**Product:** a throwing arm for the desk: a small catapult, cocked by hand, that children build from a perforated metal construction kit.

**Who and why**
- Our online shop sells to parents and schools, for children from age 8.
- Buyers want a first moving model that works on the day it arrives. Bent parts and worn parts that cannot be replaced at home cause returns.

**Use**
- Throws a foam ball of 16 to 20 mm, up to 5 g, to land at least 0.3 m beyond the base.
- No batteries. One child uses it, with a hand free to steady the base.
- Indoors, with damp hands; no rust in normal use.

**Size and mass**
- Standing ready on a shelf: within 230 x 150 x 170 mm.
- 300 g at most.
- No part of the model longer than 130 mm, so that parts lie crosswise in our postal carton.
- Stays upright under a sideways nudge of 0.7 N at its highest point.

**Must fit**
- Our construction system: holes on a 12.7 mm grid, M4 bolts.

**Building and upkeep**
- Hand tools packed in the kit; no glue.
- The part that wears first can be replaced at home.

**Safety**
- EN 71-1, including edges and projectiles.

**Volume and price**
- 20,000 kits a year.
- Sells at 29 euros; at most 9 euros ex works.

**Maker**
- A press shop with its own coating line.
- We pay for six press tools at most.
- Its tumbler bends long parts with thin walls. Deburring those another way is slower and costs more.

---

### What the throw asks for

A 5 g ball at 2 m/s carries only 0.01 J. Most of the work goes into swinging and lifting the arm, so the drive must store more than ten times that. The other load is the hand of a child, which may push from any side.

The 130 mm carton limit and the 12.7 mm grid set the longest part. An odd count puts a hole in the middle: nine holes give 114.3 mm; eleven would give 139.7 mm, too long.

### Choosing the drive

| Option | At this size | Result |
|---|---|---|
| Counterweight on the tail | The tail drops 37 mm, so 0.14 J needs 0.14 / (9.81 x 0.037) = 390 g | Breaks the 300 g limit alone |
| Steel tension spring | Could give the force | Dearer than a band, and its open coils can pinch fingers |
| Rubber band | 0.27 g, replaced at home | Chosen |

The band is a No. 16, 64 mm flat and 1.5 x 1.5 mm in section. It is stretched 1.95 times at rest and about 2.5 times when cocked. For soft rubber with a shear modulus of 0.45 MPa, two strands pull 2 x 0.45 x 2.25 x (1.95 - 1/1.95²) = 3.4 N at rest. The same sum gives 4.7 N cocked, or 5.1 N if the hitch gives no rubber to the strands.

Cocking lengthens each strand by 34.5 mm, which stores 4.05 N x 0.0345 m = 0.14 J.

### Where to put the pivot

The table is the cocking stop, so no latch is needed. The pivot is 97.1 mm above the table, in the seventh hole of each nine-hole upright.

- **Middle hole of the arm:** the cup's tip would reach 96.5 mm from the pivot, too short to touch the table.
- **Eighth hole from the cup:** the tail shrinks from 31 to 19 mm and the band loses about half of its stroke.
- **Seventh hole:** the cup's middle is 103 mm out and the band's hook 31 mm, a ratio of 3.3. The cup meets the table at 48.6 degrees below level.

### Torque through the stroke

| Position | Band | Arm's weight |
|---|---|---|
| Cocked | 4.7 to 5.1 N x 29.8 mm = 140 to 152 N mm | 26 N mm |
| At rest, 25 degrees up | 3.4 N x 13.6 mm = 46 N mm | 36 N mm |

A new band therefore holds the arm higher, at about 30 degrees, and it sinks as the rubber relaxes.

Lifting the arm and ball takes about 0.053 J, which leaves 0.087 J. With an inertia near 0.00048 kg m², the arm reaches √(2 x 0.087 / 0.00048) = 19 rad/s. That is 2.2 m/s at a ball 114 mm out.

The arm turns on its punched holes. Friction is about 5.8 N x 0.2 x 2 mm = 2.3 N mm, so bushes would gain the throw almost nothing; how the holes wear on the bolt still has to be tested.

### A base that stays upright

One flanged plate, 63.5 mm wide, would hold both uprights. The model would then weigh about 190 g and topple at 0.19 x 9.81 x 31.75 / 154 = 0.38 N at best. Two plates side by side make the base 127 mm wide and raise this to 0.255 x 9.81 x 63.5 / 154 = 1.03 N, or 0.97 N at the 164 mm to which a new band lifts the cup.

Along the swing, the weight lies about 25 mm toward the cup. Pushed that way at the cup's height under a new band, the plates alone would tip at 0.223 x 9.81 x 32 / 164 = 0.43 N. So a long strip is bolted inside each outer flange as a runner, and reaches two holes, or 25.4 mm, further. This gives 0.255 x 9.81 x 57 / 164 = 0.87 N and needs no new tool. The runners' lugs face inward; outside the flanges and facing outward, they would make the base 154 mm wide.

The deck is 15 mm high. The seam bolts' 8 mm heads, centred 7 mm up, stay 3 mm clear of the table.

### One strip for uprights and arm

Separate strips for uprights and arm, and separate flat strips for the link and the cup's root, would need seven press tools. Sharing them brings this to five.

The long strip has a lug at each end. Lugs face outward on the uprights. On the arm they face inward and lap. The hole in each lug is 7.8 mm from the web's back, which follows from the stack between the uprights:

- foot bolts 38.1 mm apart leave a gap of 38.1 - 2 x 7.8 = 22.5 mm;
- two nuts take 6.4 mm and the arm 15.6 mm;
- 0.5 mm of end play remains.

Lapped lugs put the two arm strips 0.9 mm out of step. Round 4.4 mm holes would then leave only 3.5 mm for a 4 mm bolt. The third hole from each end is therefore 5.3 mm long.

Cocked, the band pulls the pivot lengthwise with 2.6 N, 82 mm above the deck. Each upright carries 107 N mm, or 107 / 23.2 mm³ = 5 MPa across a hole in its web. The foot's lug is twisted and sees more: 3 x 107 / (12.7 x 0.9²) = 31 MPa.

### A cup from small pieces

Two short angle strips form the walls. Outside each sits a trunnion, a bent piece whose triangular leaf reaches under the ball. The leaves lap to make the floor. The trunnions' 5.2 mm long holes let one leaf lie under the other. The openings should pass nothing over 14 mm, so a 16 mm ball stays in.

### Holding the band

At the tail the band loops round both lugs, beside the bolt's head. At the base it is hitched round a link strip across the seam. Two washers on each of its two bolts lift that strip by 1.6 mm and leave 3.7 mm between the stacks. The band's runs pass through this gap, and the bolts clamp only steel.

### Pieces and processes

Steel beats aluminium on the price aim. Aluminium needs about 1.15 mm for equal stiffness and would halve the sheet's weight, but costs more per part. Steel of 1.2 mm throughout would bring the model to about 350 g, over the limit.

| Piece | Count | Material | Process and what it asks |
|---|---|---|---|
| Flanged plate | 2 | DC01, 0.8 mm | Progressive die; 0.8 mm inside bends; brushed, since it is too long for its wall to be tumbled |
| Long angle strip | 6 | DC01, 0.9 mm | Progressive die; 0.9 mm thick so as to stand tumbling, which a trial at the press shop has to show; if it bends, it needs thicker sheet or brushing |
| Flat strip (link, cross) | 2 | DC01, 0.8 mm | Pierced and blanked; tumbled |
| Short angle strip | 2 | DC01, 0.8 mm | Progressive die; tumbled |
| Trunnion | 2 | DC01, 0.8 mm | Progressive die; windows cut before the bend; tumbled |
| M4 bolts, nuts, washers | 17, 19, 4 | Zinc-plated steel | Bought |
| Rubber band | 1 | Natural rubber | Bought |

All sheet pieces are powder coated. A year's 20,000 kits take 280,000 of them, which suits press tools; whether the shop can brush the 40,000 plates among them has to be asked. There are no cables or hoses.

### Building it and changing the band

1. Bolt the plates together. Turn them over and bolt a runner inside each outer flange, flush with its edge; the flange's slots allow for this. Then bolt the near upright to its plate.
2. Build the cup walls on the cross strip.
3. Slip the band over one arm strip's tail lug, add the second strip, then the cup walls, tail bolt and trunnions.
4. Clamp the pivot bolt to the loose far upright with a nut. Slide on the arm and add the second inner nut.
5. Bring this group to the base, bolt its foot and tighten the lock nut.
6. Hitch the band to the link strip and bolt that down.

A 4 mm screwdriver blade passes through the kit's own 4.4 mm holes to the bolts behind. To change the band, the child hitches the new one, removes the tail bolt and works the band in between the tail lugs.

### Check against the brief

The model below still lacks the brace and the three-hole flat strip asked for here; no kit may ship until both are in.

| Target | Verdict |
|---|---|
| 0.3 m throw, 16 to 20 mm ball | To be tested: about 0.4 m estimated for a 20 mm, 5 g ball; a 16 mm ball leaves later and slower and may fall short. Its flight has to be worked out, and the cup's floor raised if it does |
| No batteries, one child | Met: the band is the only drive, and one hand holds the cup down with (152 - 26) / 103 = 1.2 N, which leaves the other for the base |
| 230 x 150 x 170 mm standing | Length and width met: 198 x 133 mm. Height not yet shown: 154 mm, or about 164 mm while a new band holds the arm at 30 degrees, but a band a third stiffer than assumed would lift the cup past 170 mm. Bands must be measured and a top stiffness set for buying them; the swinging arm reaches 219 mm high |
| 300 g | Met so far: the pieces add up to about 255 g; to be weighed again with the brace |
| Parts up to 130 mm | Met: 114.3 mm |
| 0.7 N nudge | Met: 0.97 N across the swing. Along it, the runners give 0.87 N toward the cup, even at the cup's height under a new band |
| 12.7 mm grid, M4 | Met; outer plate rows sit 0.5 mm inward and are slotted to suit |
| Kit tools, home repair | To be tested with children; the tail bolt's head is held through the arm's open top and its nut needs a straight socket |
| Rust | To be tested |
| EN 71-1 | To be tested, also with a 25 mm ball, which the cup holds too. The pivot bolt is 30 mm long and all others 8 mm, so at most 3.2 mm of thread stands beyond a nut; a 40 mm pivot bolt would leave 10.7 mm, and an 18 mm tail bolt 13 mm. The cup's side bolts end 13.3 mm from its middle, so a 20 mm ball, which reaches 10 mm, lies clear of them on the floor and the outer lugs |
| 9 euros | Not costed; shared strips, steel sheet, plain holes and the band serve it, brushing the plates works against it |
| Six press tools | Met: five |

The main weak spot is sideways force: the need for parts that stay unbent is missed. An estimated 5 to 10 N at the cup bends the strips for good, which is still to be tested. A child's hand can push that hard, so each upright must be braced to its plate against tilt and twist. How stout brace and arm must be has to be worked out from that push; brace and any steel added to the arm share the 45 g and the one press tool left. The cross strip's spare end also stands about 10 mm outside the cup's wall, where it can catch a finger as the arm swings. The shared flat strip must be cut to three holes, which still take the bolts of both cross and link and need no further tool.

design.py (build123d, millimetres) builds the pieces and their assembly, and ends with product, the parts list, where each made piece names the folder of its shop programs. Its other words: bodies: what moves as one, the first standing still; joints: a tree, each at 0 in the pose drawn; springs: their two ends; order: each copy with the way it comes from, and how far; show: about six seconds of the product at work; in_place: wound, tied or threaded where it sits; carries: the load of its use; yearly: how many are made in a year; spec: the ratings, loads, sizes and flows of such a product; tools: tool points with their payload.

FILE: design.py
"""Rubber-band catapult, built from the perforated steel parts of a school construction kit."""

import math

from build123d import *


# The kit's system: every piece mates on this grid with M4 bolts
PITCH = 12.7
SHEET = 0.8  # plates, trunnions, flat and short strips
LONG_T = 0.9  # long strips: stiff enough to be tumbled
BEND_R = 0.8  # inside every bend
HOLE_D = 4.4  # as punched; 4.3 under the powder coat
SLOT_L = 7.0
STRIP_W = PITCH
STRIP_TIP = 5.8  # last hole to the round end of a flat strip, or of a long strip's lug

# Flanged plate
COLUMNS = 9
ROWS = 5
PLATE_L = COLUMNS * PITCH
PLATE_W = ROWS * PITCH
DECK = 15.0
DECK_SLOT_Y = 24.9  # slotted rows, from the plate's middle
FLANGE_SLOT_Z = 7.0
FLANGE_CORNER_R = 1.0

# Strips
FLAT_HOLES = 4
LONG_HOLES = 9
SHORT_HOLES = 3
LUG_HOLE = 7.8  # back of the web to the lug's hole
WEB_END = PITCH / 2  # last web hole to the outside of the lug
SHORT_TIP = PITCH / 2  # hole to the round end of a short strip's lug
PIVOT_OFFSET = 2 * PITCH  # the pivot is in the seventh hole of uprights and arm, two from the middle
# The long strip is alike at both ends and fits either way round. Two of them lap one thickness out of step,
# so the third hole from each end is that much longer, and a bolt passes square through both
PIVOT_SLOT_L = HOLE_D + LONG_T

# Trunnion: two leaves lap to form the cup's floor. Nothing over 14 passes between them and the cup's outer lugs,
# so balls of 16 to 20 lie on open flanks and do not wedge.
TRUNNION_W = 37.5
TRUNNION_HOLE_Z = 8.4  # underside of the leaf to the flange's holes
TRUNNION_H = 14.0
TRUNNION_CORNER_R = 4.0
TRUNNION_SLOT_L = HOLE_D + SHEET  # lets one leaf lie under the other
LEAF_HOLE = PITCH + LUG_HOLE + SHEET  # outside of the flange to the hole in the leaf's tip
LEAF_SHOULDER = 5.5  # outside of the flange to where the leaf begins to taper
LEAF_ANGLE = 30.0  # of each slanted edge to the centre line
LEAF_TIP_R = 8.5
WINDOW_X = 5.5  # centre line to each window
WINDOW_Y = 4.0  # outside of the flange to each window
WINDOW_W = 10.5
WINDOW_R = 1.0

# Fasteners: ISO 7045 pan heads, ISO 4032 nuts, ISO 10511 lock nut, ISO 7089 washers.
# The kit's screwdriver has a PH2 tip on a slim blade, 4 x 125, which passes through the kit's own holes to the bolts behind them
THREAD_D = 4.0
TIP_CHAMFER = 0.45
HEAD_D = 8.0
HEAD_H = 3.1
HEAD_RIM = 1.3
HEAD_TOP_D = 4.9
RECESS_D = 4.4
RECESS_W = 1.0
RECESS_DEPTH = 2.2
NUT_AF = 7.0
NUT_H = 3.2
NUT_CHAMFER = 0.43
LOCK_NUT_H = 5.0
LOCK_COLLAR_D = 6.6
LOCK_COLLAR_R = 0.8
LOCK_RING_D = 5.0  # the nylon ring lies sunk in the collar
LOCK_RING_DEPTH = 0.4
WASHER_D = 9.0
WASHER_BORE = 4.3
WASHER_T = 0.8
SHORT_BOLT_L = 8  # ends under the deck, and stands 3.2 at most beyond any nut
PIVOT_BOLT_L = 30

# Base and uprights. The build has no brace: it bears the band, but 5 to 10 N sideways at the cup bends its strips.
PIVOT_X = -2 * PITCH  # third column
LINK_X = 4 * PITCH  # ninth column
LINK_Y = PITCH / 2  # its bolts, each side of the seam
LINK_WASHERS = 2  # on each bolt, under the link strip: the band's two runs pass free in a gap of 3.7 x 1.6
LINK_Z = DECK + LINK_WASHERS * WASHER_T
SEAM_BOLT_X = (-3 * PITCH, 2 * PITCH)  # through the two inner flanges
RUNNER_X = -2 * PITCH  # middle of the long strip inside each outer flange, which carries the base two holes further toward the cup
RUNNER_BOLT_X = (-4 * PITCH, PITCH)
FOOT_Y = 1.5 * PITCH
UPRIGHT_Y = FOOT_Y - LUG_HOLE  # inner face of each upright
LONG_HALF = (LONG_HOLES - 1) / 2 * PITCH + WEB_END
UPRIGHT_Z = DECK + LONG_HALF  # middle hole of the uprights
STAGGER = LONG_T / 2  # the pivot lies in one end of each long hole: in both uprights the lower end, which sets it level
PIVOT_Z = UPRIGHT_Z + PIVOT_OFFSET - STAGGER

# Arm and cup, along the arm from the pivot; the tail is +x. The near strip lies STAGGER toward the tail, the far one toward the cup.
REST_ANGLE = 25.0  # cup above level, where the band balances the arm's weight
COCKED_ANGLE = -48.6  # the cup meets the table
OVERSWING_ANGLE = 110.0  # no stop: by here the band has taken up the swing of the empty arm
TAIL_X = LONG_HALF - PIVOT_OFFSET - STAGGER  # between the two tail lugs
NOSE_X = -LONG_HALF - PIVOT_OFFSET + STAGGER  # between the two lugs at the cup's end
CROSS_X = NOSE_X - LONG_T  # the cross strip lies on this face
ROOT_X = CROSS_X - SHEET  # the cup's walls lie on this face
CUP_X = ROOT_X - (SHORT_HOLES - 1) / 2 * PITCH - WEB_END
WALL_Y = PITCH + LUG_HOLE  # outside of the cup's walls
FLOOR_Z = SHEET / 2 - TRUNNION_HOLE_Z  # between the two leaves
BALL_SEAT = (-113.6, 0, 2.8)  # middle of a 20 mm ball on the floor, behind the cup's outer lugs; one of 25 stays in too

# Rubber band No. 16 in the heavy, square cut, the only drive: the model has no motor, brake, cable, board or supply.
# Its loop is 186 long at rest and 255 cocked, and the hitch takes 62 more: 1.95 and 2.5 times its free length.
# In soft natural rubber (shear modulus 0.45 MPa) it pulls 3.4 N at rest and 4.7 to 5.1 N cocked (140 N mm or more).
# That is 0.14 J, and brings a 5 g ball to 2.2 m/s; it rolls off the cup's lugs at 1.9 m/s and lands about 0.4 m past the base.
# New, the band holds the arm (36 N mm) at 30 degrees; once it has relaxed by a fifth, at 25.
# To change it, hitch a new one round the link strip, which stays on. Then take out the tail bolt alone, stretch the band thin
# and work it in between the tail lugs, which spring apart by as much.
BAND_PULL = 5.1  # newtons, cocked
BAND_FLAT = 64  # free length, laid flat
BAND_CUT = 1.5  # width and wall before it is stretched
BAND_STRETCH = 1.95  # at rest
BAND_T = BAND_CUT / math.sqrt(BAND_STRETCH)  # width and wall as fitted
BAND_Y = -5.0  # it passes the tail lugs beside the bolt's head

ARM = Pos(PIVOT_X, 0, PIVOT_Z) * Rot(0, REST_ANGLE, 0)
HOOK = (ARM * Pos(TAIL_X, BAND_Y, 0)).position
ANCHOR = Vector(LINK_X + STRIP_W / 2 - BAND_T, 0, LINK_Z + SHEET + 1.5 * BAND_T)
ALONG, ACROSS = Plane(ARM).x_dir, Plane(ARM).z_dir
BAND = Plane(ANCHOR, x_dir=ACROSS.cross(HOOK - ANCHOR), z_dir=HOOK - ANCHOR)
X, Y, Z = Vector(1, 0, 0), Vector(0, 1, 0), Vector(0, 0, 1)


def make_flanged_plate():
    """Channel of 9 x 5 openings; origin on the table under its middle."""
    with BuildPart() as plate:
        with BuildSketch(Plane.YZ) as section:
            Rectangle(PLATE_W, DECK, align=(Align.CENTER, Align.MIN))
            fillet(section.vertices().group_by(Axis.Y)[-1], BEND_R + SHEET)
            with Locations((0, DECK - SHEET)):
                RectangleRounded(PLATE_W - 2 * SHEET, 2 * DECK, BEND_R, align=(Align.CENTER, Align.MAX), mode=Mode.SUBTRACT)
        extrude(amount=PLATE_L / 2, both=True)
        fillet(plate.edges().filter_by(Axis.Y).group_by(Axis.Z)[0], FLANGE_CORNER_R)
        with BuildSketch(Plane.XY.offset(DECK)):
            with GridLocations(PITCH, PITCH, COLUMNS, ROWS - 2):
                Circle(HOLE_D / 2)
            with GridLocations(PITCH, 2 * DECK_SLOT_Y, COLUMNS, 2):
                SlotOverall(SLOT_L, HOLE_D, rotation=90)
        extrude(amount=-SHEET, mode=Mode.SUBTRACT)
        with BuildSketch(Plane.XZ):
            with Locations((0, FLANGE_SLOT_Z)), GridLocations(PITCH, 0, COLUMNS, 1):
                SlotOverall(SLOT_L, HOLE_D, rotation=90)
        extrude(amount=PLATE_W / 2, both=True, mode=Mode.SUBTRACT)
    return plate.part


def make_flat_strip():
    """Four-hole strip along y, lying on z = 0."""
    with BuildPart() as strip:
        with BuildSketch():
            SlotOverall((FLAT_HOLES - 1) * PITCH + 2 * STRIP_TIP, STRIP_W, rotation=90)
            with GridLocations(0, PITCH, 1, FLAT_HOLES):
                Circle(HOLE_D / 2, mode=Mode.SUBTRACT)
        extrude(amount=SHEET)
    return strip.part


def angle_strip(holes, thickness, tip, slots=()):
    """Double angle strip along y, its back on z = 0, its lugs up; origin in the middle hole. slots: the y of its long holes."""
    length = (holes - 1) * PITCH + 2 * WEB_END
    height = LUG_HOLE + tip
    with BuildPart() as strip:
        with BuildSketch(Plane.YZ):
            RectangleRounded(length, 2 * height, BEND_R + thickness, align=(Align.CENTER, Align.MIN))
            with Locations((0, thickness)):
                RectangleRounded(length - 2 * thickness, 2 * height, BEND_R, align=(Align.CENTER, Align.MIN), mode=Mode.SUBTRACT)
        extrude(amount=STRIP_W / 2, both=True)
        with BuildSketch(Plane.XZ):
            SlotOverall(2 * height, STRIP_W, rotation=90)
            with Locations((0, LUG_HOLE)):
                Circle(HOLE_D / 2, mode=Mode.SUBTRACT)
        extrude(amount=length, both=True, mode=Mode.INTERSECT)
        with BuildSketch():
            with GridLocations(0, PITCH, 1, holes):
                Circle(HOLE_D / 2)
            for y in slots:
                with Locations((0, y)):
                    SlotOverall(PIVOT_SLOT_L, HOLE_D, rotation=90)
        extrude(amount=thickness, mode=Mode.SUBTRACT)
    return strip.part


def make_long_angle_strip():
    return angle_strip(LONG_HOLES, LONG_T, STRIP_TIP, (-PIVOT_OFFSET, PIVOT_OFFSET))


def make_short_angle_strip():
    return angle_strip(SHORT_HOLES, SHEET, SHORT_TIP)


def window_corners(side):
    """A window of the leaf, as (across, out from the flange); its long side follows the leaf's edge."""
    length = WINDOW_W / math.tan(math.radians(LEAF_ANGLE))
    return [(side * WINDOW_X, WINDOW_Y), (side * (WINDOW_X + WINDOW_W), WINDOW_Y), (side * WINDOW_X, WINDOW_Y + length)][::side]


def make_trunnion():
    """The flange lies on z = 0 and runs toward +y; the leaf stands up from it, its underside on y = 0."""
    half = TRUNNION_W / 2
    point = LEAF_SHOULDER + half / math.tan(math.radians(LEAF_ANGLE))  # where the slanted edges would meet
    with BuildPart() as trunnion:
        with BuildSketch(Plane.YZ):
            RectangleRounded(2 * TRUNNION_H, 2 * LEAF_HOLE, BEND_R + SHEET, align=Align.MIN)
            with Locations((SHEET, SHEET)):
                RectangleRounded(2 * TRUNNION_H, 2 * LEAF_HOLE, BEND_R, align=Align.MIN, mode=Mode.SUBTRACT)
        extrude(amount=half, both=True)
        with BuildSketch() as flange:
            Rectangle(TRUNNION_W, TRUNNION_H, align=(Align.CENTER, Align.MIN))
            fillet(flange.vertices().group_by(Axis.Y)[-1], TRUNNION_CORNER_R)
            with Locations((0, TRUNNION_HOLE_Z)), GridLocations(PITCH, 0, SHORT_HOLES, 1):
                SlotOverall(TRUNNION_SLOT_L, HOLE_D, rotation=90, mode=Mode.SUBTRACT)
        extrude(amount=point, mode=Mode.INTERSECT)
        with BuildSketch(Plane.XZ) as leaf:
            Polygon((-half, 0), (half, 0), (half, LEAF_SHOULDER), (0, point), (-half, LEAF_SHOULDER), align=None)
            fillet(leaf.vertices().sort_by(Axis.Y)[-1], LEAF_TIP_R)
            with Locations((0, LEAF_HOLE), (0, LEAF_HOLE - PITCH)):
                Circle(HOLE_D / 2, mode=Mode.SUBTRACT)
        extrude(amount=-TRUNNION_H, mode=Mode.INTERSECT)
        with BuildSketch(Plane.XZ) as windows:
            for side in (1, -1):
                Polygon(*window_corners(side), align=None)
            fillet(windows.vertices(), WINDOW_R)
        extrude(amount=-SHEET, mode=Mode.SUBTRACT)
    return trunnion.part


def make_bolt(length):
    """ISO 7045 pan head with cross recess; the head bears on z = 0."""
    r = THREAD_D / 2
    with BuildPart() as bolt:
        with BuildSketch(Plane.XZ):
            with BuildLine():
                Polyline((HEAD_TOP_D / 2, HEAD_H), (0, HEAD_H), (0, -length), (r - TIP_CHAMFER, -length), (r, TIP_CHAMFER - length), (r, 0), (HEAD_D / 2, 0), (HEAD_D / 2, HEAD_RIM))
                TangentArc((HEAD_D / 2, HEAD_RIM), (HEAD_TOP_D / 2, HEAD_H), tangent=(0, 1))
            make_face()
        revolve(axis=Axis.Z)
        with BuildSketch(Plane.XZ, Plane.YZ):
            Polygon((-RECESS_W / 2, HEAD_H - RECESS_DEPTH), (RECESS_W / 2, HEAD_H - RECESS_DEPTH), (RECESS_D / 2, HEAD_H), (-RECESS_D / 2, HEAD_H), align=None)
        extrude(amount=RECESS_W / 2, both=True, mode=Mode.SUBTRACT)
    return bolt.part


def make_nut():
    """ISO 4032 hexagon nut on z = 0, corners on x."""
    flat, corner = NUT_AF / 2, NUT_AF / math.sqrt(3)
    with BuildPart() as nut:
        with BuildSketch(Plane.XZ):
            Polygon((THREAD_D / 2, 0), (flat, 0), (corner, NUT_CHAMFER), (corner, NUT_H - NUT_CHAMFER), (flat, NUT_H), (THREAD_D / 2, NUT_H), align=None)
        revolve(axis=Axis.Z)
        with BuildSketch():
            RegularPolygon(flat, 6, major_radius=False)
        extrude(amount=NUT_H, mode=Mode.INTERSECT)
    return nut.part


def make_lock_nut():
    """ISO 10511 nylon-insert nut on z = 0."""
    with BuildPart() as nut:
        add(make_nut())
        with BuildSketch(Plane.XY.offset(NUT_H)):
            Circle(LOCK_COLLAR_D / 2)
            Circle(THREAD_D / 2, mode=Mode.SUBTRACT)
        extrude(amount=LOCK_NUT_H - NUT_H)
        fillet(nut.edges().group_by(Axis.Z)[-1].sort_by(SortBy.RADIUS)[-1], LOCK_COLLAR_R)
        with BuildSketch(Plane.XY.offset(LOCK_NUT_H)):
            Circle(LOCK_RING_D / 2)
        extrude(amount=-LOCK_RING_DEPTH, mode=Mode.SUBTRACT)
    return nut.part


def make_washer():
    """ISO 7089 washer on z = 0."""
    with BuildPart() as washer:
        with BuildSketch():
            Circle(WASHER_D / 2)
            Circle(WASHER_BORE / 2, mode=Mode.SUBTRACT)
        extrude(amount=WASHER_T)
    return washer.part


def make_rubber_band():
    """The band as fitted, along z from its cow hitch on the link strip to its loop round the tail lugs."""
    lugs = [BAND.to_local_coords(HOOK + ALONG * LONG_T * a + ACROSS * STRIP_W / 2 * b) for a, b in ((1, 1), (-1, 1), (-1, -1))]
    inside = [(0, 0), *((p.Y, p.Z) for p in lugs)]
    link = BAND.location.inverse() * Pos(LINK_X, 0, LINK_Z + SHEET / 2)
    with BuildPart() as band:
        # the two strands
        with BuildSketch(Plane.YZ):
            Polygon(*inside, align=None)
            offset(amount=BAND_T)
            Polygon(*inside, align=None, mode=Mode.SUBTRACT)
        extrude(amount=BAND_T / 2, both=True)
        # the hitch's two turns round the link strip, side by side as one
        with BuildSketch(Plane(link * Plane.XZ.location)):
            RectangleRounded(STRIP_W + 2 * BAND_T, SHEET + 2 * BAND_T, BAND_T)
            Rectangle(STRIP_W, SHEET, mode=Mode.SUBTRACT)
        extrude(amount=BAND_T, both=True)
        # the hitch's bight round both strands
        with BuildSketch():
            RectangleRounded(3 * BAND_T, 4 * BAND_T, BAND_T)
        extrude(amount=BAND_T)
    return band.part


def lay(origin, along, up):
    """Places a sheet piece with its y along one way and its z along another."""
    return Plane(origin, x_dir=Vector(along).cross(Vector(up)), z_dir=up).location


def bolted(seat, head, across=Z, grip=2 * SHEET):
    """Places of a bolt whose head bears at seat and looks toward head, and of its nut behind the grip."""
    return lay(seat, across, head), lay(Vector(seat) - head * grip, across, -head)


if __name__ == "__main__":
    plate, flat_strip, trunnion = make_flanged_plate(), make_flat_strip(), make_trunnion()
    long_strip, short_strip = make_long_angle_strip(), make_short_angle_strip()
    short_bolt, nut, washer = make_bolt(SHORT_BOLT_L), make_nut(), make_washer()

    seam = [bolted((x, -SHEET, FLANGE_SLOT_Z), -Y) for x in SEAM_BOLT_X]
    feet = [bolted((PIVOT_X, y, DECK + LONG_T), Z, Y, LONG_T + SHEET) for y in (-FOOT_Y, FOOT_Y)]
    link = [bolted((LINK_X, y, LINK_Z + SHEET), Z, Y, LINK_Z - DECK + 2 * SHEET) for y in (-LINK_Y, LINK_Y)]
    tail = bolted((TAIL_X - LONG_T, 0, 0), -X, Z, 2 * LONG_T)
    roots = [bolted((ROOT_X - SHEET, y, 0), -X, Y) for y in (-PITCH, PITCH)]
    sides = [bolted((CUP_X, s * (WALL_Y + SHEET), 0), Y * s) for s in (-1, 1)]
    runners = [bolted((x, s * PLATE_W, STRIP_W / 2), Y * s, Z, SHEET + LONG_T) for s in (-1, 1) for x in RUNNER_BOLT_X]

    assembly = Compound(children=[
        *[Pos(0, s * PLATE_W / 2, 0) * plate for s in (-1, 1)],  # Flanged plate
        *[lay((PIVOT_X, s * UPRIGHT_Y, UPRIGHT_Z), -Z, Y * s) * long_strip for s in (-1, 1)],  # Long angle strip
        ARM * lay((-PIVOT_OFFSET + STAGGER, -LUG_HOLE, 0), X, Y) * long_strip,  # Long angle strip-3
        ARM * lay((-PIVOT_OFFSET - STAGGER, LUG_HOLE, 0), X, -Y) * long_strip,  # Long angle strip-4
        *[lay((RUNNER_X, s * (PLATE_W - SHEET), STRIP_W / 2), X, Y * -s) * long_strip for s in (-1, 1)],  # Long angle strip
        Pos(LINK_X, 0, LINK_Z) * flat_strip,  # Link strip-1
        *[Pos(LINK_X, y, DECK + n * WASHER_T) * washer for n in range(LINK_WASHERS) for y in (-LINK_Y, LINK_Y)],  # Washer
        ARM * lay((CROSS_X, PITCH / 2, 0), Y, -X) * flat_strip,  # Cross strip-1
        ARM * lay((CUP_X, -WALL_Y, 0), X, Y) * short_strip,  # Yellow short angle strip-1
        ARM * lay((CUP_X, WALL_Y, 0), X, -Y) * short_strip,  # Red short angle strip-1
        ARM * lay((CUP_X, -LEAF_HOLE, FLOOR_Z), Z, Y) * trunnion,  # Orange trunnion-1
        ARM * lay((CUP_X, LEAF_HOLE, FLOOR_Z - SHEET), Z, -Y) * trunnion,  # Red trunnion-1
        *[place * short_bolt for place, _ in feet + link],  # Short bolt
        *[place * nut for _, place in feet + link],  # Nut
        *[place * short_bolt for place, _ in seam],  # Short bolt
        *[place * nut for _, place in seam],  # Nut
        lay((PIVOT_X, UPRIGHT_Y + LONG_T, PIVOT_Z), Z, Y) * make_bolt(PIVOT_BOLT_L),  # Pivot bolt-1
        *[lay((PIVOT_X, s * UPRIGHT_Y, PIVOT_Z), Z, Y * -s) * nut for s in (-1, 1)],  # Nut
        lay((PIVOT_X, -UPRIGHT_Y - LONG_T, PIVOT_Z), Z, -Y) * make_lock_nut(),  # Lock nut-1
        ARM * tail[0] * short_bolt,  # Short bolt-7
        ARM * tail[1] * nut,  # Nut-9
        ARM * lay((NOSE_X + LONG_T, 0, 0), Z, X) * short_bolt,  # Short bolt-8
        ARM * lay((ROOT_X, 0, 0), Y, -X) * nut,  # Nut-10
        *[ARM * place * short_bolt for place, _ in roots],  # Short bolt
        *[ARM * place * nut for _, place in roots],  # Nut
        *[ARM * place * short_bolt for place, _ in sides],  # Short bolt
        *[ARM * place * nut for _, place in sides],  # Nut
        *[place * short_bolt for place, _ in runners],  # Short bolt
        *[place * nut for _, place in runners],  # Nut
        BAND.location * make_rubber_band(),  # Rubber band-1
    ])

STEEL = "steel DC01"
YELLOW = "#e9b010 paint"  # every "paint" here is a powder coat
BALL = (ARM * Pos(*BALL_SEAT)).position
COCK = COCKED_ANGLE - REST_ANGLE
OVERSWING = OVERSWING_ANGLE - REST_ANGLE


def put(copies, way, travel):
    return {"put": copies, "from": way, "travel": travel}


product = {
    "name": "Construction kit catapult",
    "yearly": 20000,
    "pieces": {
        "Flanged plate": {"folder": "flanged_plate", "material": STEEL, "finish": YELLOW},
        "Long angle strip": {"folder": "long_angle_strip", "material": STEEL, "finish": YELLOW},
        "Link strip": {"folder": "flat_strip", "material": STEEL, "finish": "#c4c2c6 paint"},
        "Cross strip": {"folder": "flat_strip", "material": STEEL, "finish": YELLOW},
        "Yellow short angle strip": {"folder": "short_angle_strip", "material": STEEL, "finish": YELLOW},
        "Red short angle strip": {"folder": "short_angle_strip", "material": STEEL, "finish": "#b4381c paint"},
        "Orange trunnion": {"folder": "trunnion", "material": STEEL, "finish": "#d8681f paint"},
        "Red trunnion": {"folder": "trunnion", "material": STEEL, "finish": "#ad1f28 paint"},
        "Short bolt": {"bought": f"ISO7045 M4x{SHORT_BOLT_L}", "finish": "zinc steel"},
        "Pivot bolt": {"bought": f"ISO7045 M4x{PIVOT_BOLT_L}", "finish": "zinc steel"},
        "Nut": {"bought": "ISO4032 M4", "finish": "zinc steel"},
        "Lock nut": {"bought": "ISO10511 M4", "finish": "zinc steel"},
        "Washer": {"bought": "ISO7089 M4", "finish": "zinc steel"},
        "Rubber band": {"bought": f"rubber band No. 16, {BAND_FLAT} x {BAND_CUT} x {BAND_CUT}", "material": "rubber NR", "finish": "#e8566e rubber", "grams": 0.27},
    },
    "bodies": {
        "base": ["Flanged plate-1", "Flanged plate-2"],
        "arm": [
            "Long angle strip-3", "Long angle strip-4", "Cross strip-1",
            "Yellow short angle strip-1", "Red short angle strip-1", "Orange trunnion-1", "Red trunnion-1",
            *[f"Short bolt-{n}" for n in range(7, 13)],
            *[f"Nut-{n}" for n in range(9, 15)],
        ],
    },
    # The pivot bolt is a fixed axle: a nut inside each upright clamps it, and the arm runs between these nuts.
    # End play is 0.5 bare and about 0.3 coated; it is set with the near inner nut before the lock nut is tightened.
    "joints": [{"name": "throw", "type": "hinge", "on": "base", "moves": "arm", "at": [PIVOT_X, 0, PIVOT_Z], "axis": [0, 1, 0], "range": [COCK, OVERSWING]}],
    "springs": [{"copy": "Rubber band-1", "from": ["base", ANCHOR], "to": ["arm", HOOK]}],
    "tools": [{"on": "Yellow short angle strip-1", "at": BALL, "payload_kg": 0.005}],
    # Each bolt goes in while a straight blade can reach it. The tail bolt alone faces another bolt:
    # its head is gripped through the arm's open top, and a straight socket turns its nut from outside.
    "order": [
        {"put": ["Flanged plate-1"]},
        put(["Flanged plate-2"], Y, 20),
        put(["Short bolt-5", "Short bolt-6"], -Y, 15),  # driven through the outer flange's slots
        put(["Nut-5", "Nut-6"], Y, 15),
        put(["Long angle strip-5", "Long angle strip-6"], -Z, 20),  # the runners, flush with the flanges' edges
        put(["Short bolt-13", "Short bolt-14"], -Y, 15),
        put(["Nut-15", "Nut-16"], Y, 15),
        put(["Short bolt-15", "Short bolt-16"], Y, 15),
        put(["Nut-17", "Nut-18"], -Y, 15),
        put(["Long angle strip-1"], Z, 20),
        put(["Short bolt-1"], Z, 15),  # driven through the top lug's hole, before the pivot bolt's end stands in the blade's way
        put(["Nut-1"], -Z, 20),
        {"group": "cup walls", "steps": [
            {"put": ["Cross strip-1"]},
            put(["Yellow short angle strip-1", "Red short angle strip-1"], ACROSS, 20),
            {"put": ["Short bolt-9", "Short bolt-10"], "path": [ALONG * -14, ACROSS * 20]},  # driven through the outer lugs' holes
            put(["Nut-11", "Nut-12"], ALONG, 15),
        ]},
        {"group": "arm", "steps": [
            {"put": ["Long angle strip-3"]},
            {"put": ["Rubber band-1"], "in_place": "threaded"},
            put(["Long angle strip-4"], Y, 20),
            {"put": ["Short bolt-8"], "path": [ALONG * 22, ACROSS * 20]},  # driven through the tail lugs' holes, which are still empty
            put(["@cup walls"], -ALONG, 25),
            put(["Nut-10"], -ALONG, 45),
            {"put": ["Short bolt-7"], "path": [ALONG * -22, ACROSS * 20]},
            put(["Nut-9"], ALONG, 25),
            put(["Orange trunnion-1"], -Y, 35),
            put(["Nut-13"], ACROSS, 20),
            put(["Short bolt-11"], -Y, 25),
            put(["Red trunnion-1"], Y, 35),
            put(["Nut-14"], ACROSS, 20),
            put(["Short bolt-12"], Y, 25),
        ]},
        {"group": "pivot", "steps": [
            {"put": ["Long angle strip-2"]},
            put(["Pivot bolt-1"], Y, 45),
            put(["Nut-8"], -Y, 45),
            put(["@arm"], -Y, 45),
            put(["Nut-7"], -Y, 25),
        ]},
        put(["@pivot"], Y, 25),
        put(["Short bolt-2"], Z, 15),  # driven through the top lug's hole, past the pivot bolt's head
        put(["Nut-2"], -Z, 20),
        put(["Lock nut-1"], -Y, 25),
        put(["Washer-1", "Washer-2"], Z, 15),
        put(["Washer-3", "Washer-4"], Z, 15),
        put(["Link strip-1"], -Y, 70),  # the hitch is tied on the loose strip, and both are then laid on the washers
        put(["Short bolt-3", "Short bolt-4"], Z, 15),
        put(["Nut-3", "Nut-4"], -Z, 20),
    ],
    # One hand holds the base, which would hop; the other presses the cup down, loads it and lets go.
    "show": [
        {"move": {"throw": COCK}, "seconds": 2},
        {"move": {"throw": COCK}, "seconds": 0.8},
        {"move": {"throw": OVERSWING}, "seconds": 0.4},
        {"move": {"throw": -35}, "seconds": 0.6},
        {"move": {"throw": 20}, "seconds": 0.6},
        {"move": {"throw": 0}, "seconds": 1},
    ],
    "carries": [{"on": ["Yellow short angle strip-1", "Red short angle strip-1"], "newtons": 0.05}],
    "spec": {
        "grams": 255,
        # The band's pull when cocked, laid along its line at rest
        "loads": [
            {"on": "Link strip-1", "newtons": BAND_PULL, "way": BAND.z_dir, "at": ANCHOR},
            {"on": "Long angle strip-3", "newtons": BAND_PULL, "way": -BAND.z_dir, "at": HOOK},
        ],
    },
}
